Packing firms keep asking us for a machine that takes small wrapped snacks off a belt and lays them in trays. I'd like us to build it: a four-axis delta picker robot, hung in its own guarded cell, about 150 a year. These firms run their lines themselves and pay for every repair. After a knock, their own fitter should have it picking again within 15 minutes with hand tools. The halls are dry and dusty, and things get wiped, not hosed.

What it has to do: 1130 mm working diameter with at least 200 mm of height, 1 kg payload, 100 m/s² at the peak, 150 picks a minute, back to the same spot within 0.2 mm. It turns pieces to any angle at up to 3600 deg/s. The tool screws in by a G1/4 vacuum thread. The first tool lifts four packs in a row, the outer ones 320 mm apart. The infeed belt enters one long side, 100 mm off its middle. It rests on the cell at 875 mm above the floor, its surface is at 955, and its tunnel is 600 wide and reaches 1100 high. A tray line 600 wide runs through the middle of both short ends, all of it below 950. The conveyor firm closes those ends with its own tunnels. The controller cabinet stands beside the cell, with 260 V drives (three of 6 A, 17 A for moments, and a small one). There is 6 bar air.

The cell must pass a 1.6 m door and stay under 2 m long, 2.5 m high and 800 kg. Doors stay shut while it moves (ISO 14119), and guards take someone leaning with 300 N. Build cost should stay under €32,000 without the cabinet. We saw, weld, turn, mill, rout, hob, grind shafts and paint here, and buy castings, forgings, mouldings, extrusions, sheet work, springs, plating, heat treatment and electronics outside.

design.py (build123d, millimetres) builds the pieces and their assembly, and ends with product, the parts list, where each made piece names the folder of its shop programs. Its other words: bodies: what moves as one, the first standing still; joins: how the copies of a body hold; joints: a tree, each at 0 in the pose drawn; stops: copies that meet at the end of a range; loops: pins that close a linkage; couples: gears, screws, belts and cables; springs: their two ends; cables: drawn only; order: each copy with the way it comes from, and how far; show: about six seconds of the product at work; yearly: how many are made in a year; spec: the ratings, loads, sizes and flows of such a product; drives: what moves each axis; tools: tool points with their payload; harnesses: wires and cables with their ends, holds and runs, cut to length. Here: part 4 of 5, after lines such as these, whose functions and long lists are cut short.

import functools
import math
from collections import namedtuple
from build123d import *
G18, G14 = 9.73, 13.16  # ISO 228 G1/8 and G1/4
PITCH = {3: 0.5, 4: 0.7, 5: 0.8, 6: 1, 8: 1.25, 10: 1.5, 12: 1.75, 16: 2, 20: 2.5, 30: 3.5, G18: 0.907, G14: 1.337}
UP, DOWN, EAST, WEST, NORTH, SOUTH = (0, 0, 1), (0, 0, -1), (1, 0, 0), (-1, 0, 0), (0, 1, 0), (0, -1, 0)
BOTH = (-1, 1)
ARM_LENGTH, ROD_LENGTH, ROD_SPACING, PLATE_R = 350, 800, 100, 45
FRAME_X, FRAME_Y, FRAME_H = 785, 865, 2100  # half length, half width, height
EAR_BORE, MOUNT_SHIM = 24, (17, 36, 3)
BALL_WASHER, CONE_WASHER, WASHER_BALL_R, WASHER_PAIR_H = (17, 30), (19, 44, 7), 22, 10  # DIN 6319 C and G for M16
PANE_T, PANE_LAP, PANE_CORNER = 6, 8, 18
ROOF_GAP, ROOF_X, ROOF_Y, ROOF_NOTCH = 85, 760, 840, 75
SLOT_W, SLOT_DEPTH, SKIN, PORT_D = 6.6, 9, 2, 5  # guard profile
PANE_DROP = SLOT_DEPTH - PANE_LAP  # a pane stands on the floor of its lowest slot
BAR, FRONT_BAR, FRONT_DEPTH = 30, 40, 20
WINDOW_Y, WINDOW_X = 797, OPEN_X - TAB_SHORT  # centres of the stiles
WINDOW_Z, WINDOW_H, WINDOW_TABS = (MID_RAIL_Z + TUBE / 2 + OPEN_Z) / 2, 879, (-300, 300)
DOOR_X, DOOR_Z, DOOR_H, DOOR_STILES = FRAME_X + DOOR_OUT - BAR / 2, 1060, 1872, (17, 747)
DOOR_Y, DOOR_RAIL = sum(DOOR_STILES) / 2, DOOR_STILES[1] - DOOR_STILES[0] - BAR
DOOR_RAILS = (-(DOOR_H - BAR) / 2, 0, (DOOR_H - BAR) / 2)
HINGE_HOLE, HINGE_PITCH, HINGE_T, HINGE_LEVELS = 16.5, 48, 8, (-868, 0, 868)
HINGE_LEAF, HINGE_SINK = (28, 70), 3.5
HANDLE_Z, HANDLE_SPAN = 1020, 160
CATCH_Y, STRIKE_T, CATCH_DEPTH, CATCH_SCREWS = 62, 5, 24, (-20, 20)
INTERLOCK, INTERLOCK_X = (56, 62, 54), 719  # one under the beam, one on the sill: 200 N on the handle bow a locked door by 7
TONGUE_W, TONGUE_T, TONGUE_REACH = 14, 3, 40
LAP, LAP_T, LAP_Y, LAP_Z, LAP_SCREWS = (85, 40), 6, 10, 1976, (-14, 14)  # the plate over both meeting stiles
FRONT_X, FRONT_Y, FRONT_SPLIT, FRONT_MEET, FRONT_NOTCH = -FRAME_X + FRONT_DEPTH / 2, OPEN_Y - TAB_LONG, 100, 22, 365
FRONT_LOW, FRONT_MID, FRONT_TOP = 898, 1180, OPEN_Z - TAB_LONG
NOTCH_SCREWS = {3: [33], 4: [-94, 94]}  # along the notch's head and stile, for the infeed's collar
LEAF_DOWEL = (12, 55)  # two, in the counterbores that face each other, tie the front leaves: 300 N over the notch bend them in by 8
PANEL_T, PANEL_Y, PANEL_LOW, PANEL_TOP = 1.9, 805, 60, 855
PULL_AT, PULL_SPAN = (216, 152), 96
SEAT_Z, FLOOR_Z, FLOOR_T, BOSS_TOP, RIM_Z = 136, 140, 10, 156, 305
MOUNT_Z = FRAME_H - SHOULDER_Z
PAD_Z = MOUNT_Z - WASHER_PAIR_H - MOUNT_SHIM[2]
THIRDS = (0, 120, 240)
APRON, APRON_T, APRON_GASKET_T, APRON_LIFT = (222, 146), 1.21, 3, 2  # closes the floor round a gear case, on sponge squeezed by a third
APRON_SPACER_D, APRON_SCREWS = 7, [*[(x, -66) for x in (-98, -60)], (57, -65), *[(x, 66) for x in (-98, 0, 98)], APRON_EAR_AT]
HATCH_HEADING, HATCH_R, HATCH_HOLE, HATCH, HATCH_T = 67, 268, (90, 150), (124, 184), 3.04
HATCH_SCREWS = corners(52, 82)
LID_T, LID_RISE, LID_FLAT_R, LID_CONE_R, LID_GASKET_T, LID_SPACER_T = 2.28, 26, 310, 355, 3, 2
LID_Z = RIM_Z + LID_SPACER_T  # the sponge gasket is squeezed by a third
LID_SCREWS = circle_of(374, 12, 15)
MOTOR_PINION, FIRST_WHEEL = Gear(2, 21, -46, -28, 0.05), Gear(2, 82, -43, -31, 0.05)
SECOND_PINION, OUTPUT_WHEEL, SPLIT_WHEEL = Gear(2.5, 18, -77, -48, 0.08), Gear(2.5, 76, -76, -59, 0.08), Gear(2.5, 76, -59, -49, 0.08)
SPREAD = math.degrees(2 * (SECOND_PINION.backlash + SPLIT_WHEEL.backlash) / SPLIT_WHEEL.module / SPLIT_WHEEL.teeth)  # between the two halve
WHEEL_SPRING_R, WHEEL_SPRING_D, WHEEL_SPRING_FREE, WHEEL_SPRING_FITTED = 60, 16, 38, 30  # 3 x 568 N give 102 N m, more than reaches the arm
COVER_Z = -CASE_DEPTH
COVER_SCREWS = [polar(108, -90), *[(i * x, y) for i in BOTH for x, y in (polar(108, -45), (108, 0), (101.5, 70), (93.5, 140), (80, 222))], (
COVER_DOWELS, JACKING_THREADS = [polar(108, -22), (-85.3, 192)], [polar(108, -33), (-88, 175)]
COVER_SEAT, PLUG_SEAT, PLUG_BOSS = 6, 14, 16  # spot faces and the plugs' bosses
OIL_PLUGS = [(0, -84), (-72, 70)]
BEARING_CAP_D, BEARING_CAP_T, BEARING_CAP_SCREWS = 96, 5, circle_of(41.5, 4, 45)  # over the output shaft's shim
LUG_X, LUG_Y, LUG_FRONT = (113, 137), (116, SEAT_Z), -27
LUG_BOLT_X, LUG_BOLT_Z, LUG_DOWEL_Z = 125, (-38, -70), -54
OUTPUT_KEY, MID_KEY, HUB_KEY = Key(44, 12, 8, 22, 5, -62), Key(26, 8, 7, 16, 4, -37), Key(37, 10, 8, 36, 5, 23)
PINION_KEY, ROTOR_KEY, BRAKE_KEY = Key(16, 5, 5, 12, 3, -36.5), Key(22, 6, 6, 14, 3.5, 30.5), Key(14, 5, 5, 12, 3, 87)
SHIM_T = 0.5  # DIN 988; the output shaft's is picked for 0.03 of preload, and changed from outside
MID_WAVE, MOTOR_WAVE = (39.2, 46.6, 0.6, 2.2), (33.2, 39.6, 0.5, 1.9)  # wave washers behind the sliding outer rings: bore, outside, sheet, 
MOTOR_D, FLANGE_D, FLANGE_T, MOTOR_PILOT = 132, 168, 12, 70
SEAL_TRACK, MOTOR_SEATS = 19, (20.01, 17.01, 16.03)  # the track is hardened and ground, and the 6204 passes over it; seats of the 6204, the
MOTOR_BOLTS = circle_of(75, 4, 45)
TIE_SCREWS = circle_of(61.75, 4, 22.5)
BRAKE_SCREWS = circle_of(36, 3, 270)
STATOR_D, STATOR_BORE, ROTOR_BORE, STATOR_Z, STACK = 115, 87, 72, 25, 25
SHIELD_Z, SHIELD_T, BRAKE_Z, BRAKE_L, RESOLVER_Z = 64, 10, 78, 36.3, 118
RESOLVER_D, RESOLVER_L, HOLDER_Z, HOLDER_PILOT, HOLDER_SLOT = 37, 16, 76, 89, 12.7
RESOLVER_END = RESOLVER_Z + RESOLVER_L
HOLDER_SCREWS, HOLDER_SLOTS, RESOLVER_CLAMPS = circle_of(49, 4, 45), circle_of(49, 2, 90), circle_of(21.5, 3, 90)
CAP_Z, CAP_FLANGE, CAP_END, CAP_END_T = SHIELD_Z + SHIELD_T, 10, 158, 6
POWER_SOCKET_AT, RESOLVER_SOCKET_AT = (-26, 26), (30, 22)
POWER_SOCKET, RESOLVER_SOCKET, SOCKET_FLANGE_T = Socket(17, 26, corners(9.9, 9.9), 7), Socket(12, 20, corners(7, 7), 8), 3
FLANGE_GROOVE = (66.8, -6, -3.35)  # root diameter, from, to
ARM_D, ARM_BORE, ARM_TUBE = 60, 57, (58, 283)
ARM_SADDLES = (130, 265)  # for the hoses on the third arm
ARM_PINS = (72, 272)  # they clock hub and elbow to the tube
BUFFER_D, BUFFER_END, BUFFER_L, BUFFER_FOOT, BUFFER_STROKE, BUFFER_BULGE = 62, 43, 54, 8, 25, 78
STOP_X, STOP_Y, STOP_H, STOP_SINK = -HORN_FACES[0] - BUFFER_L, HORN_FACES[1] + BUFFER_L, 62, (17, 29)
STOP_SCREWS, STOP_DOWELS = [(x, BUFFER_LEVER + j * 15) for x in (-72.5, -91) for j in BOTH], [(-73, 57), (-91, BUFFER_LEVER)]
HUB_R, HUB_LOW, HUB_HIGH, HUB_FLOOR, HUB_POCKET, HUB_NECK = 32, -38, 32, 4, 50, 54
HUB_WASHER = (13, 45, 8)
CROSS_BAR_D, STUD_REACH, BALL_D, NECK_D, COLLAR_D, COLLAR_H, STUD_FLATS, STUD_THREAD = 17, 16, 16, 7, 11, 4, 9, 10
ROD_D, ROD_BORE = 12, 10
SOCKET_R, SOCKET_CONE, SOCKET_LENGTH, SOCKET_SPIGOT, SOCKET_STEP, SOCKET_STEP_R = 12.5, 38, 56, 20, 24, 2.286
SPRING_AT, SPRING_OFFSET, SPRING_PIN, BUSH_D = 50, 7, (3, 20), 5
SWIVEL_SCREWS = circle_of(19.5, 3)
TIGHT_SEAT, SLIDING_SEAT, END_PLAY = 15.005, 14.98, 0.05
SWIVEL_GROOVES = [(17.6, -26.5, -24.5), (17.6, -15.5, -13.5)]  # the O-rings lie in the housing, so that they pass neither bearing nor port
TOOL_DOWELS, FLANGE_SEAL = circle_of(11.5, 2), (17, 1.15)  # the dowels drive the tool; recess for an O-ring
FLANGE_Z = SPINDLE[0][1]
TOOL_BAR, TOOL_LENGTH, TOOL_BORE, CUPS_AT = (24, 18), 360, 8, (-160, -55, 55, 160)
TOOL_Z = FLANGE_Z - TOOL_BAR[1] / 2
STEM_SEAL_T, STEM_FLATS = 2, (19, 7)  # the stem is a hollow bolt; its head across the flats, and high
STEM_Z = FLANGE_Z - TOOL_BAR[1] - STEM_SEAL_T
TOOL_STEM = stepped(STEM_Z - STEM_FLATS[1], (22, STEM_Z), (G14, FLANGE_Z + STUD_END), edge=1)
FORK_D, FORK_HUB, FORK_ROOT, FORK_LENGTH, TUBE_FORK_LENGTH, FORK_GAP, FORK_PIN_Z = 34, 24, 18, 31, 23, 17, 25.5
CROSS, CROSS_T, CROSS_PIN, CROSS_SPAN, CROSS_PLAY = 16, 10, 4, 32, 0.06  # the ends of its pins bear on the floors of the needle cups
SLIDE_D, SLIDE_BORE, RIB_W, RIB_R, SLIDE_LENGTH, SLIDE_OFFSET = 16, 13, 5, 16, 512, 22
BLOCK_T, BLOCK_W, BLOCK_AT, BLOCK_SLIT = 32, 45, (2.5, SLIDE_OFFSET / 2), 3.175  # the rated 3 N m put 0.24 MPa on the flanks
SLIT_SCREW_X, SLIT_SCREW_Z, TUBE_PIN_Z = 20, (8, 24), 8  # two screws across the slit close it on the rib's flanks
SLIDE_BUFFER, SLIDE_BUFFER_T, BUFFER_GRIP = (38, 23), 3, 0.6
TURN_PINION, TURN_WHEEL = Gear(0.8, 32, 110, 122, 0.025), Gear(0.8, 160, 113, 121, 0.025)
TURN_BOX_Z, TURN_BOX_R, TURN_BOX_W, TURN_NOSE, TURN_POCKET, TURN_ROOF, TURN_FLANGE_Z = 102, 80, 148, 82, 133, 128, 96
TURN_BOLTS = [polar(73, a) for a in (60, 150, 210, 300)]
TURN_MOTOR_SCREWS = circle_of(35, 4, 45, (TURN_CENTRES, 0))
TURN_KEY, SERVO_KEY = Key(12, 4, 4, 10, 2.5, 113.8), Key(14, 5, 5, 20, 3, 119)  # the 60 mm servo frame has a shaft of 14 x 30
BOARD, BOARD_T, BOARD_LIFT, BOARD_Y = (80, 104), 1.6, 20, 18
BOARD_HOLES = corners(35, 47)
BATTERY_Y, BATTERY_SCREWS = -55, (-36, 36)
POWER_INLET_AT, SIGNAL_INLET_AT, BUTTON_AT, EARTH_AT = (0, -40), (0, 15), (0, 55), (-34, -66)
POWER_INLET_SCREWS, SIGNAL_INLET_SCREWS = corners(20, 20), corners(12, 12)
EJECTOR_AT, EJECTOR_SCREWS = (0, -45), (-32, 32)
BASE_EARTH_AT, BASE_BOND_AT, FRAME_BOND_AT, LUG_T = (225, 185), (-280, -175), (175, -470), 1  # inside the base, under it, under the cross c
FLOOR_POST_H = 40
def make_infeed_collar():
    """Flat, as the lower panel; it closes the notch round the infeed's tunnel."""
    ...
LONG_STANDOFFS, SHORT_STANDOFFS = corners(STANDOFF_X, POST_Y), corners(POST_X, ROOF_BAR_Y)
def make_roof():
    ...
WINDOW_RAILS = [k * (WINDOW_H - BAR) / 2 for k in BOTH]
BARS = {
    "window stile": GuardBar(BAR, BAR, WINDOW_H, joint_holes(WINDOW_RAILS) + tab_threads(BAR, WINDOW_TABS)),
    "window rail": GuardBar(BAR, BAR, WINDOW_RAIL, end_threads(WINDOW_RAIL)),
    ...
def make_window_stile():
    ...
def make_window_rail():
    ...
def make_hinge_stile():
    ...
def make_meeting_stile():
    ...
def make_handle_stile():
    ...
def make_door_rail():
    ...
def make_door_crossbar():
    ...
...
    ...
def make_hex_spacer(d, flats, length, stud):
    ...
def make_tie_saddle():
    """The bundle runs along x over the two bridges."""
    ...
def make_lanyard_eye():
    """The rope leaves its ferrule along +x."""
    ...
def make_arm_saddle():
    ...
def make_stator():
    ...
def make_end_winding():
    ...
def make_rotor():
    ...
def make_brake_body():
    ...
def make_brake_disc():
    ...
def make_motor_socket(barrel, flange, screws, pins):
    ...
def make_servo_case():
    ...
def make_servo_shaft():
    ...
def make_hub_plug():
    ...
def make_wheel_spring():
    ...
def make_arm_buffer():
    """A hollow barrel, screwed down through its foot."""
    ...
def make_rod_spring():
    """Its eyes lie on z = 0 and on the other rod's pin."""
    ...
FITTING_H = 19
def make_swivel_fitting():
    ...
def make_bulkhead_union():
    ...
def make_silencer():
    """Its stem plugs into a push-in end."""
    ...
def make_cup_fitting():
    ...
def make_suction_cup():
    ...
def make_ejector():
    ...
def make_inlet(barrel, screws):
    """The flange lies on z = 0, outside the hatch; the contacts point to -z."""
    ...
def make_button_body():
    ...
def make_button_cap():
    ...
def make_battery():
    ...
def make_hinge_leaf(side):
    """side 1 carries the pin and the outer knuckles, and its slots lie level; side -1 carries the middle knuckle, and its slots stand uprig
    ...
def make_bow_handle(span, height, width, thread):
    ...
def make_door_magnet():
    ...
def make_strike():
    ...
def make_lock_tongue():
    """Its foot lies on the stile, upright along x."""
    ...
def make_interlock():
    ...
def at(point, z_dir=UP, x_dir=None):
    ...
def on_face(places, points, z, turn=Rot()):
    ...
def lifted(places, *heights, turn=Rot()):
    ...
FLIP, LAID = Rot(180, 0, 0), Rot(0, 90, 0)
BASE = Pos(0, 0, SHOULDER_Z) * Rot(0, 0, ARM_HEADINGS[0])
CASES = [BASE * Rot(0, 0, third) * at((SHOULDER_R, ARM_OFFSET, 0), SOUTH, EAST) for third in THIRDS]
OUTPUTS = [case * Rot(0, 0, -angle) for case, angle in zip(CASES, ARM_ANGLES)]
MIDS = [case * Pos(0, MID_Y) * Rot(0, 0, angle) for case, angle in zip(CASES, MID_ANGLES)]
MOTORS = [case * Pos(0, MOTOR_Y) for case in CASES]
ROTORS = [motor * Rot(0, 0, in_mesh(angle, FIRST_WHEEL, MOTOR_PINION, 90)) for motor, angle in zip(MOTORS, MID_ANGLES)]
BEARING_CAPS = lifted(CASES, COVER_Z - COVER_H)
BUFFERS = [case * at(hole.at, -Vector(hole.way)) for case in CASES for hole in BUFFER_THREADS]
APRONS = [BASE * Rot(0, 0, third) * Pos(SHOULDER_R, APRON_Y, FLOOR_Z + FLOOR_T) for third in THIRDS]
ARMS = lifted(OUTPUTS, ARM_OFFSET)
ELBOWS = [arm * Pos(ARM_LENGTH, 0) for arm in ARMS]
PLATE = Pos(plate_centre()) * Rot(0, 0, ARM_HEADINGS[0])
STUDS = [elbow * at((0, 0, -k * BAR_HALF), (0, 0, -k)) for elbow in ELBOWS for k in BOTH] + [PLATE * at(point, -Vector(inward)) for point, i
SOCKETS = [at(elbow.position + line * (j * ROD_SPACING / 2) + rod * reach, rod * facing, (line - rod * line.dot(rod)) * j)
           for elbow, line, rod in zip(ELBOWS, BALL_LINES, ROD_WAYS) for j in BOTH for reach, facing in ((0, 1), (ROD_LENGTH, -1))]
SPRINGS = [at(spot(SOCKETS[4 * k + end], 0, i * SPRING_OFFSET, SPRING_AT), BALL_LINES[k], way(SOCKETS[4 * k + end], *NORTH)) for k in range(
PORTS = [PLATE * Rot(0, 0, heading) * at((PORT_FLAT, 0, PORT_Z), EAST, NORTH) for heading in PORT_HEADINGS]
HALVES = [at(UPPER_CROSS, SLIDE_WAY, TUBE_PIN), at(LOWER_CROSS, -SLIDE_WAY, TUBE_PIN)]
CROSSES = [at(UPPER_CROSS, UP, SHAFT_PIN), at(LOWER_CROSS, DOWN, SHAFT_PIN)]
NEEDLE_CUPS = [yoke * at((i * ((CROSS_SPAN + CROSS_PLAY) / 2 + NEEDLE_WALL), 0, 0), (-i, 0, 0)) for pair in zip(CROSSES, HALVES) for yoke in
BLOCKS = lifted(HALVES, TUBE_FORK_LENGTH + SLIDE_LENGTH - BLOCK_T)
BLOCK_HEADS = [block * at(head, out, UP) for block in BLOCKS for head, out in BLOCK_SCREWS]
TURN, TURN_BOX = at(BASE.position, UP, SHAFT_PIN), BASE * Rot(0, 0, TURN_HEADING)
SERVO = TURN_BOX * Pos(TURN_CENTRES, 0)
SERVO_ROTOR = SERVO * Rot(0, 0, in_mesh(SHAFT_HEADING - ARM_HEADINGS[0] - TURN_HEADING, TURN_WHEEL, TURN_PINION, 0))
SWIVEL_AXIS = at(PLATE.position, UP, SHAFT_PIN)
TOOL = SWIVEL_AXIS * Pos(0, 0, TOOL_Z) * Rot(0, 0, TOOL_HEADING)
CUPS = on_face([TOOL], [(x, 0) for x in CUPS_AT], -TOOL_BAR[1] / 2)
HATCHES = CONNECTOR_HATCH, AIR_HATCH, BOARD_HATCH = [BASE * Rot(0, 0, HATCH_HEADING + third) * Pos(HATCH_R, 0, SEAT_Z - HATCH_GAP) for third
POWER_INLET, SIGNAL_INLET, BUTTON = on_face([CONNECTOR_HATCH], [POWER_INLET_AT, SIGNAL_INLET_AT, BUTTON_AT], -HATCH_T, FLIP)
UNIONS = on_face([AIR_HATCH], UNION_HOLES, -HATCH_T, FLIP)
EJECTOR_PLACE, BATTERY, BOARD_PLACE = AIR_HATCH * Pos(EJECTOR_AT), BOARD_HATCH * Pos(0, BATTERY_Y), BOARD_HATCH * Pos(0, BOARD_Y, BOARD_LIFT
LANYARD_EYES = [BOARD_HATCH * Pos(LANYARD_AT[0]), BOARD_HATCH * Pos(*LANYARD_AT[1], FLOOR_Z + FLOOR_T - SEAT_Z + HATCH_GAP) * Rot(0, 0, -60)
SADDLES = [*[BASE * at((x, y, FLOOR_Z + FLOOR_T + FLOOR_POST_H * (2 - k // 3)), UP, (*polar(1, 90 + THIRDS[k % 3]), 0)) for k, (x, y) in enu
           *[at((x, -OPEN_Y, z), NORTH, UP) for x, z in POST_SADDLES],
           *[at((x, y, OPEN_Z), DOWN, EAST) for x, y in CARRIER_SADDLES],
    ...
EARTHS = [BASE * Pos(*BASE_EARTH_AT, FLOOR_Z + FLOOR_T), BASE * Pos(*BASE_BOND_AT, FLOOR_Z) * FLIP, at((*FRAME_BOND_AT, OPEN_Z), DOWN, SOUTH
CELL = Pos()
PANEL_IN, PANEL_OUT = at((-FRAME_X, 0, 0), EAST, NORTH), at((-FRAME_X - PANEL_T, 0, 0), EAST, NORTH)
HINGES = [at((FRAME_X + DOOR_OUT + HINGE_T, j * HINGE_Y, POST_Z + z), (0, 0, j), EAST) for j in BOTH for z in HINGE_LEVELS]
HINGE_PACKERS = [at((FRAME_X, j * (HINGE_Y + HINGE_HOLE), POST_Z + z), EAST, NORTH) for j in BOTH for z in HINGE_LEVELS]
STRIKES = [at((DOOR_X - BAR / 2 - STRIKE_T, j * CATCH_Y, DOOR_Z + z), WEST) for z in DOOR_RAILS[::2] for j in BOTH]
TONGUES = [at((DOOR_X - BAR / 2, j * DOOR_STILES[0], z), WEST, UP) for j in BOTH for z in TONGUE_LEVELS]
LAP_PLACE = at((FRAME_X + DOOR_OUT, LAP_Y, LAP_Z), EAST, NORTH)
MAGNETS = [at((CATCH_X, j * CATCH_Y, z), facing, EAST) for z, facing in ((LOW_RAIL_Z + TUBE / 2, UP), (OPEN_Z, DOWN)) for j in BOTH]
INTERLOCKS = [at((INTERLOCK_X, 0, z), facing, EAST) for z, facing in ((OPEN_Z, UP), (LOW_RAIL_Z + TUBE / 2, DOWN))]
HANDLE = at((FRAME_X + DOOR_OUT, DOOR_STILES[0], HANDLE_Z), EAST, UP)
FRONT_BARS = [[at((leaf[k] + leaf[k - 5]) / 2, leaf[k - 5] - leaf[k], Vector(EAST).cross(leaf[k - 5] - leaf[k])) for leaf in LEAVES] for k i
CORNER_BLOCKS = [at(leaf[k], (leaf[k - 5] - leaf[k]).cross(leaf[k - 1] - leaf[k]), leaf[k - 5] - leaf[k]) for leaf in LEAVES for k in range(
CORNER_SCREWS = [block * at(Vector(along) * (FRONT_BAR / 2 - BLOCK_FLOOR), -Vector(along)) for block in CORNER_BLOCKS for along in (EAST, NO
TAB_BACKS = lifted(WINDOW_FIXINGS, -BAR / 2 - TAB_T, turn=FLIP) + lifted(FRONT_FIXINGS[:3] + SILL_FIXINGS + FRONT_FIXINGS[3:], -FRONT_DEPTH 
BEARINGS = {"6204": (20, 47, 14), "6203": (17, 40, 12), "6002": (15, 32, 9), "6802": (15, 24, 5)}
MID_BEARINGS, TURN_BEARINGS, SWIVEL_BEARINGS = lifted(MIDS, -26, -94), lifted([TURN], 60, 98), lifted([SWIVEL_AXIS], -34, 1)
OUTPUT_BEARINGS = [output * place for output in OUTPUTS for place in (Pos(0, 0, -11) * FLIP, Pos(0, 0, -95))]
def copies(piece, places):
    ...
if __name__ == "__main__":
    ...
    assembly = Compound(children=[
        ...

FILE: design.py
        Pos(0, 0, FRAME_H + ROOF_GAP) * make_roof(),  # Roof-1
        *copies(make_ring(8.4, 24, 2), on_face([CELL], LONG_STANDOFFS + SHORT_STANDOFFS, FRAME_H + ROOF_GAP + PANE_T)),  # Roof washer
        *copies(make_button_screw(8, 20), on_face([CELL], LONG_STANDOFFS, FRAME_H + ROOF_GAP + PANE_T + 2)),  # Roof screw
        *copies(make_button_screw(8, 35), on_face([CELL], SHORT_STANDOFFS, FRAME_H + ROOF_GAP + PANE_T + 2)),  # Roof bar screw

        *copies(make_window_stile(), [at((i * WINDOW_X, j * WINDOW_Y, WINDOW_Z), (0, 0, -i * j), (i, 0, 0)) for j in BOTH for i in BOTH]),  # Window stile
        *copies(make_window_rail(), [at((0, j * WINDOW_Y, WINDOW_Z + z), EAST, UP) for j in BOTH for z in WINDOW_RAILS]),  # Window rail
        *copies(make_window_pane(), [at((0, j * WINDOW_Y, WINDOW_Z - PANE_DROP), SOUTH, EAST) for j in BOTH]),  # Window pane
        *copies(make_button_screw(6, 35), [at((i * (WINDOW_X + BAR / 2 - SLOT_DEPTH), j * WINDOW_Y, WINDOW_Z + z), (i, 0, 0)) for j in BOTH for i in BOTH for z in WINDOW_RAILS]),  # Window joint screw

        *copies(make_outer_stile(), FRONT_BARS[0]),  # Outer stile
        FRONT_BARS[1][0] * make_long_head(),  # Long head-1
        FRONT_BARS[1][1] * make_short_head(),  # Short head-1
        *copies(make_inner_stile(), FRONT_BARS[2]),  # Inner stile
        *copies(make_notch_head(), FRONT_BARS[3]),  # Notch head
        *copies(make_notch_stile(), FRONT_BARS[4]),  # Notch stile
        FRONT_BARS[5][0] * make_long_bottom_bar(),  # Long bottom bar-1
        FRONT_BARS[5][1] * make_short_bottom_bar(),  # Short bottom bar-1
        *copies(make_corner_block(), CORNER_BLOCKS),  # Corner block
        *copies(make_cap_screw(6, 20), CORNER_SCREWS),  # Corner screw
        *copies(make_pin(*LEAF_DOWEL), [at((FRONT_X, FRONT_SPLIT - LEAF_DOWEL[1] / 2, z), NORTH) for z in (FRONT_MID, FRONT_TOP)]),  # Leaf dowel
        PANEL_OUT * make_infeed_collar(),  # Infeed collar-1
        *copies(make_button_screw(6, 12), [bar * at((0, -FRONT_DEPTH / 2 - PANEL_T, z), SOUTH) for leaf in zip(*FRONT_BARS) for k, bar in enumerate(leaf) for z in NOTCH_SCREWS.get(k, [])]),  # Notch screw
        at((FRONT_X, 0, -PANE_DROP), EAST, NORTH) * make_wide_front_pane(),  # Wide front pane-1
        at((FRONT_X, 0, -PANE_DROP), EAST, NORTH) * make_narrow_front_pane(),  # Narrow front pane-1
        *copies(make_ring(6.4, 17, 3), TAB_BACKS),  # Tab washer
        *copies(make_button_screw(6, 20), lifted(TAB_BACKS, 3)),  # Tab screw

        *copies(make_hinge_stile(), [at((DOOR_X, j * DOOR_STILES[1], DOOR_Z), UP, (0, j, 0)) for j in BOTH]),  # Hinge stile
        at((DOOR_X, -DOOR_STILES[0], DOOR_Z), UP, NORTH) * make_meeting_stile(),  # Meeting stile-1
        at((DOOR_X, DOOR_STILES[0], DOOR_Z), UP, SOUTH) * make_handle_stile(),  # Handle stile-1
        *copies(make_door_rail(), [at((DOOR_X, j * DOOR_Y, DOOR_Z + z), (0, j, 0), UP) for j in BOTH for z in DOOR_RAILS[::2]]),  # Door rail
        *copies(make_door_crossbar(), [at((DOOR_X, j * DOOR_Y, DOOR_Z), (0, j, 0), UP) for j in BOTH]),  # Door crossbar
        *copies(make_door_pane(), [at((DOOR_X, j * DOOR_Y, DOOR_Z + z / 2 - PANE_DROP), EAST, NORTH) for j in BOTH for z in DOOR_RAILS[::2]]),  # Door pane
        *copies(make_button_screw(6, 35), [at((DOOR_X, j * DOOR_Y + i * (DOOR_RAIL / 2 + BAR - SLOT_DEPTH), DOOR_Z + z), (0, i, 0)) for j in BOTH for i in BOTH for z in DOOR_RAILS]),  # Door joint screw
        *copies(make_hinge_leaf(1), HINGES),  # Hinge post leaf
        *copies(make_hinge_leaf(-1), HINGES),  # Hinge door leaf
        *copies(make_hinge_packer(), HINGE_PACKERS),  # Hinge packer
        *copies(make_button_screw(6, 25), [hinge * at((-HINGE_SINK, HINGE_HOLE, k * HINGE_PITCH / 2), EAST) for hinge in HINGES for k in BOTH]),  # Post leaf screw
        *copies(make_button_screw(6, 25), [hinge * at((-HINGE_SINK, -HINGE_HOLE, k * HINGE_PITCH / 2), EAST) for hinge in HINGES for k in BOTH]),  # Door leaf screw
        HANDLE * make_bow_handle(HANDLE_SPAN, 50, 24, 6),  # Door handle-1
        *copies(make_button_screw(6, 40), on_face([HANDLE], [(i * HANDLE_SPAN / 2, 0) for i in BOTH], -BAR, FLIP)),  # Door handle screw
        *copies(make_strike(), STRIKES),  # Strike
        *copies(make_countersunk_screw(25), STRIKES),  # Strike screw
        *copies(make_lock_tongue(), TONGUES),  # Lock tongue
        *copies(make_button_screw(5, 16), on_face(TONGUES, [(x, 0) for x in LAP_SCREWS], TONGUE_T)),  # Tongue screw
        LAP_PLACE * make_lap_plate(),  # Lap plate-1
        *copies(make_button_screw(5, 16), [LAP_PLACE * Pos(hole.at) for hole in LAP_HOLES]),  # Lap screw
        *copies(make_door_magnet(), MAGNETS),  # Door magnet
        *copies(make_cap_screw(5, 12), on_face(MAGNETS, [(0, y) for y in CATCH_SCREWS], 6)),  # Magnet screw
        *copies(make_interlock(), INTERLOCKS),  # Interlock
        *copies(make_cap_screw(5, 60), on_face(INTERLOCKS, [(0, y) for y in CATCH_SCREWS], -INTERLOCK[2], FLIP)),  # Interlock screw

        BASE * make_base(),  # Base-1
        *copies(make_ring(*MOUNT_SHIM), on_face([BASE], MOUNT_HOLES, PAD_Z)),  # Mount shim
        *copies(make_ball_washer(), on_face([BASE], MOUNT_HOLES, MOUNT_Z - WASHER_PAIR_H)),  # Spherical washer
        *copies(make_cone_washer(), on_face([BASE], MOUNT_HOLES, MOUNT_Z - WASHER_PAIR_H)),  # Dished washer
        *copies(make_ring(17, 40, 6), on_face([BASE], MOUNT_HOLES, RIM_Z)),  # Mount washer
        *copies(make_hex_bolt(16, 70), on_face([BASE], MOUNT_HOLES, RIM_Z + 6)),  # Mount bolt
        BASE * Pos(0, 0, RIM_Z) * make_lid_gasket(),  # Lid gasket-1
        *copies(make_ring(6.4, 12, LID_SPACER_T), on_face([BASE], LID_SCREWS, RIM_Z)),  # Lid spacer
        BASE * Pos(0, 0, LID_Z + LID_RISE) * FLIP * make_lid(),  # Lid-1
        *copies(make_button_screw(6, 16), on_face([BASE], LID_SCREWS, LID_Z + LID_T)),  # Lid screw
        CONNECTOR_HATCH * make_connector_hatch(),  # Connector hatch-1
        AIR_HATCH * make_air_hatch(),  # Air hatch-1
        BOARD_HATCH * make_board_hatch(),  # Board hatch-1
        *copies(make_hatch_gasket(), HATCHES),  # Hatch gasket
        *copies(make_button_screw(5, 12), on_face(HATCHES, HATCH_SCREWS, -HATCH_T, FLIP)),  # Hatch screw
        POWER_INLET * make_inlet(40, POWER_INLET_SCREWS),  # Power inlet-1
        SIGNAL_INLET * make_inlet(23, SIGNAL_INLET_SCREWS),  # Signal inlet-1
        *copies(make_cap_screw(3, 8), on_face([CONNECTOR_HATCH], INLET_SCREWS, -HATCH_T - 3, FLIP)),  # Inlet screw
        CONNECTOR_HATCH * Pos(*EARTH_AT, LUG_T) * make_cap_screw(4, 10),  # Earth screw-1
        CONNECTOR_HATCH * Pos(*EARTH_AT, -HATCH_T) * FLIP * make_nut(4, 7, 5),  # Earth nut-1
        *copies(make_cap_screw(5, 10), lifted(EARTHS, LUG_T)),  # Bonding screw
        BUTTON * make_button_body(),  # Brake button body-1
        BUTTON * make_button_cap(),  # Brake button-1
        CONNECTOR_HATCH * Pos(BUTTON_AT) * make_nut(19, 22, 3),  # Button nut-1
        EJECTOR_PLACE * make_ejector(),  # Ejector-1
        *copies(make_cap_screw(3, 8), on_face([EJECTOR_PLACE], [(x, 0) for x in EJECTOR_SCREWS], 4)),  # Ejector screw
        *copies(make_bulkhead_union(), UNIONS),  # Bulkhead union
        *copies(make_nut(14, 17, 4), lifted(UNIONS, -HATCH_T, turn=FLIP)),  # Union nut
        UNIONS[3] * Pos(0, 0, FITTING_H) * make_silencer(),  # Silencer-1
        BOARD_PLACE * make_measuring_board(),  # Measuring board-1
        *copies(make_hex_spacer(3, 5.5, BOARD_LIFT, 6), on_face([BOARD_PLACE], BOARD_HOLES, -BOARD_LIFT)),  # Board spacer
        *copies(make_button_screw(3, 6), on_face([BOARD_PLACE], BOARD_HOLES, BOARD_T)),  # Board screw
        BATTERY * make_battery(),  # Battery-1
        *copies(make_cap_screw(3, 8), on_face([BATTERY], [(x, 0) for x in BATTERY_SCREWS], 3)),  # Battery screw
        *copies(make_lanyard_eye(), LANYARD_EYES),  # Lanyard eye
        *copies(make_button_screw(4, 6), lifted(LANYARD_EYES, LUG_T)),  # Lanyard screw
        *copies(make_hex_spacer(4, 7, FLOOR_POST_H, 8), lifted(SADDLES[:3], -2 * FLOOR_POST_H) + lifted(SADDLES[:6], -FLOOR_POST_H)),  # Harness post
        *copies(make_tie_saddle(), SADDLES),  # Tie saddle
        *copies(make_button_screw(4, 10), lifted(SADDLES, 3)),  # Saddle screw

        *copies(make_gear_case(), CASES),  # Gear case
        *copies(make_gear_cover(), lifted(CASES, COVER_Z)),  # Gear cover
        *copies(make_cap_screw(6, 20), on_face(CASES, COVER_SCREWS, COVER_Z - COVER_SEAT, FLIP)),  # Cover screw

        *copies(make_pin(6, 18), on_face(CASES, COVER_DOWELS, COVER_Z - 8)),  # Cover dowel
        *copies(make_screw_plug(12, 12, 17, 6), on_face(CASES, OIL_PLUGS, COVER_Z - PLUG_SEAT, FLIP)),  # Oil plug
        *copies(make_cap_screw(10, 40), [case * at((i * LUG_BOLT_X, LUG_Y[0], z), SOUTH) for case in CASES for i in BOTH for z in LUG_BOLT_Z]),  # Lug screw
        *copies(make_pin(8, 24), [case * at((i * LUG_BOLT_X, LUG_Y[1] - 15, LUG_DOWEL_Z), NORTH) for case in CASES for i in BOTH]),  # Lug dowel
        *copies(make_apron_gasket(), APRONS),  # Apron gasket
        *copies(make_ring(4.3, APRON_SPACER_D, APRON_LIFT), on_face(APRONS, APRON_SCREWS, 0)),  # Apron spacer
        *copies(make_case_apron(), lifted(APRONS, APRON_LIFT)),  # Case apron
        *copies(make_button_screw(4, 12), on_face(APRONS, APRON_SCREWS, APRON_LIFT + APRON_T)),  # Apron screw
        *copies(make_stop_block(), CASES),  # Stop block
        *copies(make_pin(8, 24), on_face(CASES, STOP_DOWELS, -13)),  # Stop dowel
        *copies(make_cap_screw(10, 50), on_face(CASES, STOP_SCREWS, STOP_H - STOP_SINK[1])),  # Stop screw
        *copies(make_arm_buffer(), BUFFERS),  # Arm buffer
        *copies(make_cap_screw(8, 20), lifted(BUFFERS, BUFFER_FOOT)),  # Buffer screw
        *copies(make_output_shaft(), OUTPUTS),  # Output shaft
        *copies(make_output_wheel(), OUTPUTS),  # Output wheel
        *copies(make_split_wheel(), lifted(OUTPUTS, 0, turn=Rot(0, 0, SPREAD))),  # Split wheel
        *copies(make_wheel_spring(), [output * Rot(0, 0, third) * at((WHEEL_SPRING_R, -WHEEL_SPRING_FITTED / 2, SPLIT_WHEEL.low), NORTH) for output in OUTPUTS for third in THIRDS]),  # Wheel spring
        *copies(make_key(OUTPUT_KEY), OUTPUTS),  # Output key
        *copies(make_taper_cup(), OUTPUT_BEARINGS),  # Output bearing cup
        *copies(make_taper_cone(), OUTPUT_BEARINGS),  # Output bearing cone
        *copies(make_shim(55, 68), lifted(CASES, -95 - SHIM_T)),  # Output shim
        *copies(make_bearing_cap(), BEARING_CAPS),  # Bearing cap
        *copies(make_o_ring(BEARING_CAP_GROOVE[0], COVER_MOUTH.d, 2), lifted(BEARING_CAPS, sum(BEARING_CAP_GROOVE[1:]) / 2)),  # Cap O-ring
        *copies(make_cap_screw(5, 16), on_face(BEARING_CAPS, BEARING_CAP_SCREWS, -BEARING_CAP_T, FLIP)),  # Bearing cap screw
        *copies(make_lip_seal(40, 62), lifted(CASES, -0.5, turn=FLIP)),  # Output seal
        *copies(make_pinion_shaft(), MIDS),  # Pinion shaft
        *copies(make_first_wheel(), MIDS),  # First wheel
        *copies(make_key(MID_KEY), MIDS),  # Mid key
        *copies(make_outer_ring(*BEARINGS["6204"]), MID_BEARINGS),  # Mid bearing outer
        *copies(make_inner_ring(*BEARINGS["6204"]), MID_BEARINGS),  # Mid bearing inner
        *copies(make_wave_washer(*MID_WAVE), lifted(MIDS, -94 - MID_WAVE[3])),  # Mid wave washer
        *copies(make_shim(37, 47), lifted(MIDS, -94 - MID_WAVE[3] - SHIM_T)),  # Mid shim

        *copies(make_motor_flange(), MOTORS),  # Motor flange
        *copies(make_motor_tube(), MOTORS),  # Motor tube
        *copies(make_motor_shield(), MOTORS),  # Motor shield
        *copies(make_motor_cap(), MOTORS),  # Motor cap
        *copies(make_resolver_holder(), MOTORS),  # Resolver holder
        *copies(make_stator(), lifted(MOTORS, STATOR_Z)),  # Stator
        *copies(make_end_winding(), [motor * place for motor in MOTORS for place in (Pos(0, 0, STATOR_Z) * FLIP, Pos(0, 0, STATOR_Z + STACK))]),  # End winding
        *copies(make_rotor(), lifted(ROTORS, STATOR_Z - 2)),  # Rotor
        *copies(make_rotor_hub(), ROTORS),  # Rotor hub
        *copies(make_key(ROTOR_KEY), ROTORS),  # Rotor key
        *copies(make_motor_shaft(), ROTORS),  # Motor shaft
        *copies(make_motor_pinion(), ROTORS),  # Motor pinion
        *copies(make_key(PINION_KEY), ROTORS),  # Pinion key
        *copies(make_ring(5.5, 20, 2), lifted(ROTORS, MOTOR_PINION.low, turn=FLIP)),  # Pinion washer
        *copies(make_cap_screw(5, 12), lifted(ROTORS, MOTOR_PINION.low - 2, turn=FLIP)),  # Pinion screw
        *copies(make_outer_ring(*BEARINGS["6204"]), lifted(ROTORS, 1)),  # Front bearing outer
        *copies(make_inner_ring(*BEARINGS["6204"]), lifted(ROTORS, 1)),  # Front bearing inner
        *copies(make_outer_ring(*BEARINGS["6203"]), lifted(ROTORS, 61)),  # Rear bearing outer
        *copies(make_inner_ring(*BEARINGS["6203"]), lifted(ROTORS, 61)),  # Rear bearing inner
        *copies(make_wave_washer(*MOTOR_WAVE), lifted(MOTORS, 73)),  # Motor wave washer
        *copies(make_lip_seal(SEAL_TRACK, 35), lifted(MOTORS, 0, turn=FLIP)),  # Motor seal
        *copies(make_o_ring(FLANGE_GROOVE[0], MOTOR_PILOT, 2), lifted(MOTORS, sum(FLANGE_GROOVE[1:]) / 2)),  # Motor O-ring
        *copies(make_brake_body(), lifted(MOTORS, BRAKE_Z)),  # Brake body
        *copies(make_brake_disc(), ROTORS),  # Brake disc
        *copies(make_key(BRAKE_KEY), ROTORS),  # Brake key
        *copies(make_cap_screw(4, 45), on_face(MOTORS, BRAKE_SCREWS, BRAKE_Z + BRAKE_L)),  # Brake screw
        *copies(make_cap_screw(4, 50), on_face(MOTORS, HOLDER_SCREWS, RESOLVER_Z)),  # Holder screw
        *copies(make_ring(20.6, RESOLVER_D, RESOLVER_L), lifted(MOTORS, RESOLVER_Z)),  # Resolver stator
        *copies(make_ring(9.53, 20, RESOLVER_L), lifted(ROTORS, RESOLVER_Z)),  # Resolver rotor
        *copies(make_ring(3.2, 9, 0.8), on_face(MOTORS, RESOLVER_CLAMPS, RESOLVER_END)),  # Resolver washer
        *copies(make_cap_screw(3, 8), on_face(MOTORS, RESOLVER_CLAMPS, RESOLVER_END + 0.8)),  # Resolver screw
        *copies(make_cap_screw(4, 16), on_face(MOTORS, TIE_SCREWS, FLANGE_SINK[1], FLIP)),  # Flange screw
        *copies(make_cap_screw(4, 30), on_face(MOTORS, TIE_SCREWS, CAP_Z + CAP_FLANGE)),  # Cap screw
        *copies(make_cap_screw(6, 25), on_face(MOTORS, MOTOR_BOLTS, FLANGE_T)),  # Motor screw
        *copies(make_motor_socket(*POWER_SOCKET), on_face(MOTORS, [POWER_SOCKET_AT], CAP_END)),  # Power socket
        *copies(make_motor_socket(*RESOLVER_SOCKET), on_face(MOTORS, [RESOLVER_SOCKET_AT], CAP_END)),  # Resolver socket
        *copies(make_cap_screw(3, 8), on_face(MOTORS, SOCKET_SCREWS, CAP_END + SOCKET_FLANGE_T)),  # Socket screw

        *copies(make_arm_hub(), ARMS),  # Arm hub
        *copies(make_key(HUB_KEY), OUTPUTS),  # Hub key
        *copies(make_ring(*HUB_WASHER), lifted(ARMS, HUB_FLOOR)),  # Hub washer
        *copies(make_cap_screw(12, 30), lifted(ARMS, HUB_FLOOR + HUB_WASHER[2])),  # Hub screw
        *copies(make_hub_plug(), lifted(ARMS, HUB_HIGH)),  # Hub plug
        *copies(make_arm_tube(), lifted(ARMS, 0, turn=LAID)),  # Arm tube
        *copies(make_pin(3, 8), on_face(ARMS, [(x, 0) for x in ARM_PINS], -ARM_D / 2)),  # Arm pin
        *copies(make_arm_saddle(), on_face(ARMS[2:], [(x, 0) for x in ARM_SADDLES], ARM_D / 2)),  # Arm saddle
        *copies(make_elbow(), lifted(ELBOWS, 0, turn=LAID)),  # Elbow
        *copies(make_elbow_bar(), ELBOWS),  # Elbow bar
        *copies(make_ball_stud(), STUDS),  # Ball stud
        *copies(make_ring(ROD_BORE, ROD_D, ROD_LENGTH - 2 * SOCKET_LENGTH), lifted(SOCKETS[::2], SOCKET_LENGTH)),  # Rod
        *copies(make_rod_socket(), SOCKETS),  # Rod socket
        *copies(make_bearing_ring(), lifted(SOCKETS, 0, turn=LAID)),  # Bearing ring
        *copies(make_grooved_pin(*SPRING_PIN), [socket * at((0, -SPRING_PIN[1] / 2, SPRING_AT), NORTH) for socket in SOCKETS]),  # Anchor pin
        *copies(make_spring_bush(), [socket * at((0, 0, SPRING_AT), (0, j, 0)) for socket in SOCKETS for j in BOTH]),  # Spring bush
        *copies(make_rod_spring(), SPRINGS),  # Rod spring

        PLATE * make_moving_plate(),  # Moving plate-1
        PLATE * make_swivel_housing(),  # Swivel housing-1
        *copies(make_cap_screw(4, 14), on_face([PLATE], SWIVEL_SCREWS, -10, FLIP)),  # Swivel screw
        *copies(make_swivel_fitting(), PORTS),  # Swivel fitting
        *copies(make_outer_ring(*BEARINGS["6802"]), SWIVEL_BEARINGS),  # Swivel bearing outer
        *copies(make_inner_ring(*BEARINGS["6802"]), SWIVEL_BEARINGS),  # Swivel bearing inner
        SWIVEL_AXIS * make_spindle(),  # Spindle-1
        *copies(make_o_ring(SLIDING_SEAT, SWIVEL_GROOVES[0][0], 1.5), lifted([PLATE], *[sum(ring[1:]) / 2 for ring in SWIVEL_GROOVES])),  # Swivel O-ring
        *copies(make_pin(3, 10), on_face([SWIVEL_AXIS], TOOL_DOWELS, FLANGE_Z - 4)),  # Tool dowel
        SWIVEL_AXIS * Pos(0, 0, FLANGE_Z + FLANGE_SEAL[1] / 2) * make_o_ring(14, FLANGE_SEAL[0], 1.5),  # Flange O-ring-1
        SWIVEL_AXIS * Pos(0, 0, STEM_Z) * make_ring(G14, 20.6, STEM_SEAL_T),  # Stem seal-1
        TOOL * Pos(0, 0, -TOOL_Z) * make_tool_stem(),  # Tool stem-1
        TOOL * make_tool_bar(),  # Tool bar-1
        *copies(make_screw_plug(G18, 8, 14, 5), [TOOL * at((i * TOOL_LENGTH / 2, 0, 0), (i, 0, 0)) for i in BOTH]),  # Bar plug
        *copies(make_cup_fitting(), CUPS),  # Cup fitting
        *copies(make_suction_cup(), CUPS),  # Suction cup

        TURN_BOX * make_turn_gearbox(),  # Turn gearbox-1
        TURN_BOX * make_turn_housing(),  # Turn housing-1
        *copies(make_cap_screw(6, 50), on_face([TURN_BOX], TURN_BOLTS, TURN_FLANGE_Z, FLIP)),  # Turn gear screw
        SERVO * Pos(0, 0, SEAT_Z) * make_servo_case(),  # Servo case-1
        SERVO_ROTOR * make_servo_shaft(),  # Servo shaft-1
        *copies(make_cap_screw(4, 14), on_face([TURN_BOX], TURN_MOTOR_SCREWS, SEAT_Z + 7)),  # Servo screw
        SERVO_ROTOR * make_turn_pinion(),  # Turn pinion-1
        TURN * make_turn_wheel(),  # Turn wheel-1
        TURN * make_turn_shaft(),  # Turn shaft-1
        TURN * make_key(TURN_KEY),  # Turn key-1
        TURN * Pos(0, 0, TURN_WHEEL.high) * make_ring(4.3, 16, 1.5),  # Wheel washer-1
        TURN * Pos(0, 0, TURN_WHEEL.high + 1.5) * make_cap_screw(4, 10),  # Wheel screw-1
        *copies(make_outer_ring(*BEARINGS["6002"]), TURN_BEARINGS),  # Turn bearing outer
        *copies(make_inner_ring(*BEARINGS["6002"]), TURN_BEARINGS),  # Turn bearing inner
        TURN * Pos(0, 0, 52.3) * make_lip_seal(20, 32),  # Turn seal-1
        *copies(make_shaft_fork(), CROSSES),  # Shaft fork
        *copies(make_pin(4, FORK_HUB), on_face(CROSSES, [(-FORK_HUB / 2, 0)], FORK_PIN_Z, LAID)),  # Fork pin
        *copies(make_joint_cross(), CROSSES),  # Joint cross
        *copies(make_pin(CROSS_PIN, CROSS_SPAN), on_face(CROSSES, [(-CROSS_SPAN / 2, 0)], 0, LAID)),  # Long cross pin
        *copies(make_pin(CROSS_PIN, (CROSS_SPAN - CROSS_PIN) / 2), [half * at((i * CROSS_PIN / 2, 0, 0), (i, 0, 0)) for half in HALVES for i in BOTH]),  # Short cross pin
        *copies(make_needle_cup(), NEEDLE_CUPS),  # Needle cup
        *copies(make_tube_fork(), HALVES),  # Tube fork
        *copies(make_telescope_tube(), lifted(HALVES, TUBE_FORK_LENGTH)),  # Telescope tube
        *copies(make_ring(1.8, 3, SLIDE_D), [half * at((0, -SLIDE_D / 2, TUBE_FORK_LENGTH + TUBE_PIN_Z), NORTH) for half in HALVES]),  # Tube pin
        *copies(make_slide_block(), BLOCKS),  # Slide block
        *copies(make_slide_buffer(), lifted(HALVES, TUBE_FORK_LENGTH, TUBE_FORK_LENGTH + SLIDE_LENGTH - BLOCK_T - SLIDE_BUFFER_T)),  # Slide buffer
        *copies(make_cap_screw(3, 50), BLOCK_HEADS),  # Block screw
        *copies(make_nut(3, 5.5, 4), lifted(BLOCK_HEADS, -BLOCK_W, turn=FLIP)),  # Block nut
    ])


# ---------------------------------------------------------------- pieces
CREAM, WHITE = "#cfcdb2 paint", "#d9d9d4 paint"
STEEL, ALU, PROFILE, GEAR_STEEL = "mild steel S235", "aluminium 6061-T6", "aluminium 6063-T6", "case-hardening steel 16MnCr5"


def made(material, finish, *names):
    return {name: {"folder": name.lower().replace(" ", "_"), "material": material, "finish": finish} for name in names}


def standard(size, *names):
    return {name: {"bought": size} for name in names}


def bought(what, material, finish, grams, *threads):
    return {"bought": what, "material": material, "finish": finish, "grams": grams, "threads": list(threads)}


def thread(male, d, start, end, pitch=None, x=0):
    return {"male": male, "d": d, "pitch": pitch or PITCH[d], "from": [x, 0, start], "to": [x, 0, end]}


def threads_of(holes):
    return [{"male": False, "d": hole.tap, "pitch": hole.pitch, "from": hole.at, "to": tuple(Vector(hole.at) + Vector(hole.way) * hole.tap_depth)} for hole in holes if hole.tap]


MAIN_MOTOR = "frameless servo motor 115 x 25, bore 72, 4.3 N m, 12 N m peak, 8 poles, wound for 4500 rpm at 260 V, 6 A"
BRAKE = "servo motor holding brake, closed by springs, 24 V 20 W, holds 4 N m"
RESOLVER = "frameless resolver size 15, 37 x 16, bore 9.53, 10 kHz, ratio 0.5"
SERVO_MOTOR = "servo motor 60 mm with resolver, keyed shaft 14 x 30, 200 W, 0.64 N m, 3000 rpm, 260 V 1.4 A"
HINGE, CATCH = "polyamide profile hinge 56 x 70 with slots, steel pin, opens 180 degrees", "magnetic door catch 30 N with slots and strike"
SELECTOR_SWITCH, PUSH_BUTTON = "air on-off switch, rotary with detents, 54 mm bezel, for a 22 mm hole, 24 V 2 A", "brake release button, stainless, sprung changeover contact, 24 V 5 A"
CUP = "bellows suction cup 50 mm, 1.5 folds, silicone, G1/8 male, 66 N"
TAPER = "taper roller bearing 32008, 40 x 68 x 19"
MOUNT_SEAT = "spherical washer DIN6319 C 17 with dished washer G 19"

PIECES = {
    **made(STEEL, CREAM, "Near post", "Far post", "Door post", "Post foot", "Post cap", "Side beam", "Mid rail", "Front beam", "Door beam", "Panel rail", "Door sill",
           "Cross carrier", "Diagonal carrier", "Robot pad", "Window tab", "Weld bush", "Sill", "Sill tab", "Sill plate", "Panel strap"),
    **made("steel DC01", CREAM, "Lower panel", "Infeed collar"),
    **made("PC", "clear", "Roof", "Window pane", "Door pane", "Wide front pane", "Narrow front pane"),
    **made(PROFILE, "anodised aluminium", *[name.capitalize() for name in BARS], "Roof bar", "Tool bar"),
    **made(PROFILE, "dark grey anodised aluminium", "Telescope tube"),
    **made(ALU, "dark grey anodised aluminium", "Corner block", "Lap plate", "Arm hub", "Elbow", "Elbow bar", "Rod socket", "Swivel housing"),
    **made(ALU, "anodised aluminium", "Conveyor pad", "Hinge packer", "Long standoff", "Short standoff", "Resolver holder", "Bearing cap", "Stop block", "Turn gearbox", "Turn housing"),
    **made(ALU, "black anodised aluminium", "Motor flange", "Motor tube", "Motor cap"),
    **made("aluminium 7075-T6", "dark grey anodised aluminium", "Moving plate", "Shaft fork", "Tube fork"),
    **made("aluminium 7075-T6", "anodised aluminium", "Tool stem"),
    **made("aluminium 7075-T6", "aluminium", "Rotor hub"),
    **made("cast iron", WHITE, "Base"),
    **made("aluminium 5052-H32", WHITE, "Lid"),
    **made("aluminium A356", WHITE, "Gear case", "Gear cover"),
    **made(STEEL, "zinc steel", "Connector hatch", "Air hatch", "Board hatch"),
    **made("galvanised steel DX51D", "zinc steel", "Case apron"),
    **made("foam", "black foam", "Lid gasket", "Apron gasket"),
    **made("rubber NBR", "black rubber", "Hatch gasket", "Slide buffer"),
    **made(GEAR_STEEL, "steel", "Output shaft", "Output wheel", "Split wheel", "Pinion shaft"),
    **made("alloy steel 42CrMo4", "steel", "First wheel", "Motor pinion", "Motor shaft", "Turn wheel", "Turn pinion"),
    **made("steel C45", "blackened steel", "Motor shield"),
    **made("stainless steel 17-4PH", "stainless steel", "Ball stud"),  # bar as sold in condition H1150; the studs are tightened to 8 N m
    **made("stainless steel 303", "stainless steel", "Spindle", "Turn shaft", "Joint cross"),
    **made("acetal (POM)", "white plastic", "Bearing ring", "Spring bush"),
    **made("acetal (POM)", "black plastic", "Slide block"),  # the bearing grade with 20% PTFE, for 0.4 MPa m/s dry
    **made("FR4", "green", "Measuring board"),

    **standard("ISO4017 M16x70", "Mount bolt"), **standard("ISO4017 M10x20", "Sill bolt"),
    **standard("ISO4026 M6x20", "Standoff stud"), **standard("ISO7380 M8x20", "Roof screw"), **standard("ISO7380 M8x35", "Roof bar screw"),
    **standard("ISO7380 M6x12", "Panel screw", "Notch screw"), **standard("ISO7380 M6x16", "Lid screw", "Pad screw"), **standard("ISO7380 M6x20", "Tab screw"),
    **standard("ISO7380 M6x35", "Window joint screw", "Door joint screw", "Clamp screw"), **standard("ISO7380 M6x40", "Door handle screw"),
    **standard("ISO7380 M5x16", "Tongue screw", "Lap screw"), **standard("ISO7380 M4x12", "Apron screw"), **standard("ISO7380 M4x6", "Lanyard screw"),
    **standard("ISO7380 M5x12", "Panel handle screw", "Hatch screw"), **standard("ISO7380 M4x10", "Saddle screw"), **standard("ISO7380 M3x6", "Board screw"),
    **standard("ISO10642 M6x25", "Strike screw"), **standard("ISO7380 M6x25", "Door leaf screw", "Post leaf screw"),
    **standard("ISO4762 M12x30", "Hub screw"), **standard("ISO4762 M10x50", "Stop screw"), **standard("ISO4762 M8x20", "Buffer screw"),
    **standard("ISO4762 M10x40", "Lug screw"), **standard("ISO4762 M6x20", "Corner screw", "Cover screw"),
    **standard("ISO4762 M6x25", "Motor screw"), **standard("ISO4762 M6x50", "Turn gear screw"),
    **standard("ISO4762 M5x12", "Magnet screw", "Pinion screw"), **standard("ISO4762 M5x16", "Bearing cap screw"), **standard("ISO4762 M5x60", "Interlock screw"),
    **standard("ISO4762 M4x10", "Wheel screw", "Earth screw", "Strap screw"), **standard("ISO4762 M4x14", "Swivel screw", "Servo screw"),
    **standard("ISO4762 M4x16", "Flange screw"), **standard("ISO4762 M4x30", "Cap screw"), **standard("ISO4762 M4x45", "Brake screw"), **standard("ISO4762 M4x50", "Holder screw"),
    **standard("ISO4762 M3x8", "Inlet screw", "Ejector screw", "Battery screw", "Resolver screw", "Socket screw"), **standard("ISO4762 M3x50", "Block screw"),
    **standard("ISO4762 M5x10", "Bonding screw"), **standard("ISO10511 M4", "Earth nut"), **standard("ISO10511 M3", "Block nut"),
    **standard("ISO2338 12x55", "Leaf dowel"), **standard("ISO2338 8x24", "Lug dowel", "Stop dowel"), **standard("ISO2338 6x18", "Cover dowel"), **standard("ISO2338 4x24", "Fork pin"),
    **standard("ISO2338 3x10", "Tool dowel"), **standard("ISO2338 3x8", "Arm pin"),
    **standard("BEARING 6204", "Mid bearing outer", "Mid bearing inner", "Front bearing outer", "Front bearing inner"),
    **standard("BEARING 6203", "Rear bearing outer", "Rear bearing inner"), **standard("BEARING 6002", "Turn bearing outer", "Turn bearing inner"),
    **standard("BEARING 6802", "Swivel bearing outer", "Swivel bearing inner"),
    **{name: bought(f"parallel key DIN6885 A {key.w} x {key.h} x {key.length}", "steel C45", "steel", round(key.w * key.h * key.length / 140, 1))
       for name, key in (("Output key", OUTPUT_KEY), ("Hub key", HUB_KEY), ("Mid key", MID_KEY), ("Pinion key", PINION_KEY), ("Rotor key", ROTOR_KEY), ("Brake key", BRAKE_KEY), ("Turn key", TURN_KEY))},

    "Lifting eye": bought("eye bolt DIN580 M30, 3200 kg, steel C15E, zinc-plated", "forged steel C15E", "zinc steel", 1493, thread(True, 30, -45, 0)),
    "Panel handle": bought("bow handle, 96 mm centres, M5", "aluminium", CREAM, 45, *[thread(False, 5, 0, 14, x=i * PULL_SPAN / 2) for i in BOTH]),
    "Door handle": bought("polyamide bow handle, 160 mm centres, M6 bushes", "PA6-GF30", "#d9602b plastic", 90, *[thread(False, 6, 0, 14, x=i * HANDLE_SPAN / 2) for i in BOTH]),
    "Selector body": bought(SELECTOR_SWITCH, "PA6", "black plastic", 40, thread(True, 22, 0, -16, 1.5)),
    "Selector knob": bought(SELECTOR_SWITCH, "PA6", "light grey plastic", 7),
    "Blanking plug": bought("blanking plug for a 22 mm panel hole", "PA6", "grey plastic", 10, thread(True, 22, 0, -12, 1.5)),
    "Control nut": bought("panel nut M22 x 1.5", "PA6", "grey plastic", 2.5, thread(False, 22, 0, 5, 1.5)),
    "Legend plate": bought("self-adhesive legend plate 60 x 22", "ABS", "black plastic", 2),
    "Filter regulator": bought("filter regulator G1/4 with gauge and push-in ends, 10 bar", "aluminium", "dark grey paint", 380),
    "Air valve": bought("pneumatic solenoid valve 3/2 with push-in ends, 24 V DC 3 W, M12 plug", "aluminium", "aluminium", 220),
    "Junction box": bought("junction box, two M12 ports of 4 pins and two of 8 for guard locks, their contacts in series, M23 trunk socket, 24 V", "PBT", "grey plastic", 260),
    "Hinge post leaf": bought(HINGE, "PA6-GF30", "black plastic", 37),
    "Hinge door leaf": bought(HINGE, "PA6-GF30", "black plastic", 19),
    "Strike": bought(CATCH, STEEL, "zinc steel", 15),
    "Door magnet": bought(CATCH, "ferrite magnet in PA6", "grey plastic", 50),
    "Lock tongue": bought("tongue with slotted foot for a guard lock, 40 long", "stainless steel 304", "stainless steel", 25),
    "Interlock": bought("guard lock for double doors, locked by spring, holds 1000 N, released by 24 V 8 W, two safety contacts, M12 plug", "PBT", "grey plastic", 380),
    "Power inlet": bought("flange socket size 40, 24 crimp contacts, 500 V 13 A", "aluminium", "nickel", 95),
    "Signal inlet": bought("flange socket M23, 12 solder contacts, 60 V 7 A", "brass", "nickel", 45),
    "Brake button body": bought(PUSH_BUTTON, "stainless steel 304", "stainless steel", 21.6, thread(True, 19, 0, -16, 1)),
    "Brake button": bought(PUSH_BUTTON, "stainless steel 304", "stainless steel", 3.6),
    "Button nut": bought("panel nut M19 x 1", "brass", "nickel", 4.2, thread(False, 19, 0, 3, 1)),
    "Ejector": bought("compact vacuum ejector with pick and blow-off valves, vacuum switch, vacuum filter and ported exhaust, 24 V 3 W, 6 bar", "aluminium", "dark grey paint", 230),
    "Bulkhead union": bought("push-in bulkhead union, 6 mm tube, M14 x 1", "brass", "nickel", 24, thread(True, 14, 0, -10, 1)),
    "Union nut": bought("panel nut M14 x 1", "brass", "nickel", 3.3, thread(False, 14, 0, 4, 1)),
    "Silencer": bought("exhaust silencer with a 6 mm plug-in stem", "HDPE", "white plastic", 4),
    "Board spacer": bought("male-female hexagon standoff M3 x 20 + 6, brass", "brass", "nickel", 4.4, thread(True, 3, 0, -6), thread(False, 3, BOARD_LIFT, BOARD_LIFT - 7.5)),
    "Harness post": bought("male-female hexagon standoff M4 x 40 + 8, brass", "brass", "nickel", 14, thread(True, 4, 0, -8), thread(False, 4, FLOOR_POST_H, FLOOR_POST_H - 10)),
    "Battery": bought("primary lithium battery pack 3.6 V 2.2 Ah, wound cell for 400 mA, fused, with leads and screw tabs", "ABS", "blue plastic", 28),
    "Tie saddle": bought("cable tie saddle 22 x 15, M4", "PA6", "white plastic", 2),
    "Cable clamp": bought("twin clamp for two cables of 16, 53 x 30 x 27", "PP", "black plastic", 27),
    "Lanyard eye": bought("eye terminal 4.3, swaged on a 1.5 mm wire rope", "stainless steel 304", "stainless steel", 1),
    "Arm saddle": bought("cable tie saddle 22 x 15 for tubes, bonded", "PA6", "black plastic", 3),
    "Oil plug": bought("screw plug DIN908 M12x1.5 with captive seal", STEEL, "zinc steel", 13.4, thread(True, 12, 0, -12, 1.5)),
    "Output bearing cup": bought(TAPER, "bearing steel 100Cr6", "ground steel", 89),
    "Output bearing cone": bought(TAPER, "bearing steel 100Cr6", "ground steel", 181),
    "Output seal": bought("rotary shaft seal 40 x 62 x 7, type A, nbr", "rubber NBR", "black rubber", 25),
    "Motor seal": bought("rotary shaft seal 19 x 35 x 7, type A, nbr", "rubber NBR", "black rubber", 10),
    "Turn seal": bought("rotary shaft seal 20 x 32 x 7, type A, nbr", "rubber NBR", "black rubber", 8),
    "Motor O-ring": bought("O-ring 66 x 2, NBR", "rubber NBR", "black rubber", 0.8),
    "Cap O-ring": bought("O-ring 64 x 2, NBR", "rubber NBR", "black rubber", 0.8),
    "Swivel O-ring": bought("O-ring 15 x 1.5, FKM", "rubber FKM", "black rubber", 0.17),
    "Flange O-ring": bought("O-ring 14 x 1.5, NBR", "rubber NBR", "black rubber", 0.1),
    "Stem seal": bought("bonded seal washer G1/4, steel ring 20.6 x 2 with an NBR lip", STEEL, "zinc steel", 2.6),
    "Arm buffer": bought("elastomer profile buffer 62 x 54 for M8, stroke 25, takes 330 J at 18 kN", "TPE", "black rubber", 125),
    "Wheel spring": bought("die spring ISO 10243, heavy, for a 16 hole, compression, free length 38, 71 N/mm, 568 N at 30, ends ground", "spring steel", "#b3261e paint", 19),
    "Mid wave washer": {**bought("wave spring washer for bearing 6204, 46.6 x 39.2 x 0.6, 90 N", "spring steel", "blackened steel", 2.4), "flexible": True},

    "Motor wave washer": {**bought("wave spring washer for bearing 6203, 39.6 x 33.2 x 0.5, 70 N", "spring steel", "blackened steel", 1.4), "flexible": True},
    "Needle cup": bought("closed needle bearing BK0408, 4 x 8 x 8", "bearing steel 100Cr6", "steel", 1.8),
    "Long cross pin": bought("hardened dowel pin 4 m6 x 32, steel, ISO 8734", "bearing steel 100Cr6", "ground steel", 3.1),
    "Short cross pin": bought("hardened dowel pin 4 m6 x 14, steel, ISO 8734", "bearing steel 100Cr6", "ground steel", 1.4),
    "Stator": bought(MAIN_MOTOR, "laminated silicon steel", "steel", 549),
    "End winding": bought(MAIN_MOTOR, "copper, potted", "copper", 185),
    "Rotor": bought(MAIN_MOTOR, "steel ring with neodymium magnets", "nickel", 367),
    "Output shim": bought("shim ring 55 x 68 x 0.5, steel, DIN 988", STEEL, "steel", 4.8),
    "Mid shim": bought("shim ring 37 x 47 x 0.5, steel, DIN 988", STEEL, "steel", 2.5),
    "Mount shim": bought("pack of shim washers 17 x 36, 0 to 6 high", STEEL, "zinc steel", 18.6),
    "Spherical washer": bought(MOUNT_SEAT, "steel C45", "blackened steel", 13),
    "Dished washer": bought(MOUNT_SEAT, "steel C45", "blackened steel", 66),
    "Mount washer": bought("thick washer DIN7349 17 x 40 x 6", STEEL, "zinc steel", 48),
    "Hub washer": bought("shaft end washer 13 x 45 x 8", "steel C45", "blackened steel", 91),
    "Roof washer": bought("wide washer ISO7093 8.4 x 24 x 2", "stainless steel 304", "stainless steel", 6.2),
    "Tab washer": bought("thick washer DIN7349 6.4 x 17 x 3", STEEL, "zinc steel", 4.6),
    "Lid spacer": bought("spacer washer 6.4 x 12 x 2", STEEL, "zinc steel", 1.3),
    "Apron spacer": bought("spacer washer 4.3 x 7 x 2", STEEL, "zinc steel", 0.4),
    "Pinion washer": bought("shaft end washer 5.5 x 20 x 2", STEEL, "zinc steel", 4.6),
    "Wheel washer": bought("shaft end washer 4.3 x 16 x 1.5", STEEL, "zinc steel", 2.2),
    "Resolver washer": bought("wide washer ISO7093 3.2 x 9 x 0.8", STEEL, "zinc steel", 0.35),
    "Brake body": bought(BRAKE, STEEL, "zinc steel", 820),
    "Brake disc": bought(BRAKE, "steel hub, aluminium disc with linings", "black linings", 80),
    "Resolver stator": bought(RESOLVER, "laminated steel and copper", "steel", 55),
    "Resolver rotor": bought(RESOLVER, "laminated steel and copper", "copper", 25),
    "Power socket": bought("flange socket M17, 7 pins, 630 V 14 A, four holes 19.8 apart", "brass", "nickel", 30),
    "Resolver socket": bought("flange socket M12 A, 8 pins, 30 V 2 A, four holes 14 apart", "brass", "nickel", 16),
    "Servo case": bought(SERVO_MOTOR, "aluminium", "black paint", 928),
    "Servo shaft": bought(SERVO_MOTOR, "steel C45", "steel", 74),
    "Hub plug": bought("ribbed rubber plug for a 50 mm bore", "rubber EPDM", "dark grey rubber", 11),
    "Arm tube": bought("carbon fibre tube 60 x 57, 225 long, with two holes of 3 in line", "carbon fibre epoxy", "#6c6c74 paint", 96),
    "Rod": bought("high-modulus carbon fibre tube 12 x 10, 688 long", "carbon fibre epoxy", "black paint", 38),
    "Rod spring": bought("extension spring 1.2 x 8, free length 80, 1.75 N/mm, 39 N at 100, stainless, with hooks", "stainless spring steel 301", "stainless steel", 7),
    "Swivel fitting": bought("push-in pneumatic fitting M5, 6 mm tube, straight, 10 bar", "brass", "nickel", 11, thread(True, 5, 0, -4)),
    "Bar plug": bought("screw plug DIN908 G1/8 with captive seal", STEEL, "zinc steel", 7, thread(True, G18, 0, -8)),
    "Cup fitting": bought(CUP, "brass", "nickel", 12.5, thread(True, G18, 0, 7.5)),
    "Suction cup": bought(CUP, "silicone rubber", "#5a564c rubber", 8.7),
    "Anchor pin": bought("grooved pin ISO8740 3 x 20", "stainless steel 303", "stainless steel", 1.1),
    "Tube pin": bought("spring pin ISO8752 3 x 16", "spring steel", "blackened steel", 0.6),
}
for name, planned in {"Ball stud": [thread(True, 6, -STUD_THREAD, STUD_RELIEF[1])], "Elbow bar": threads_of(CROSS_BAR_HOLES),
                      "Moving plate": threads_of(PLATE_STUD_HOLES + PLATE_HOLES), "Spindle": threads_of([SPINDLE_THREAD]), "Tool bar": threads_of(TOOL_BAR_HOLES),
                      "Tool stem": [thread(True, G14, TOOL_STEM[-1][1], STEM_WAIST[2])]}.items():
    PIECES[name]["threads"] = planned


# ---------------------------------------------------------------- bodies and joins
def one(name, k=0):
    return f"{name}-{k + 1}"


def some(name, count, k=0):
    """The copies of the k-th set of count."""
    return [one(name, k * count + n) for n in range(count)]


def each(k, *names):
    return [one(name, k) for name in names]


THREE, DOORS, ENDS = range(3), ("near door", "far door"), ("upper", "lower")
RODS = [f"rod {k + 1}{side}" for k in THREE for side in "ab"]
MEETING_STILES, FRONT_PANES = ("Meeting stile-1", "Handle stile-1"), ("Wide front pane-1", "Narrow front pane-1")
BOTTOM_BARS = ("Long bottom bar-1", "Short bottom bar-1")
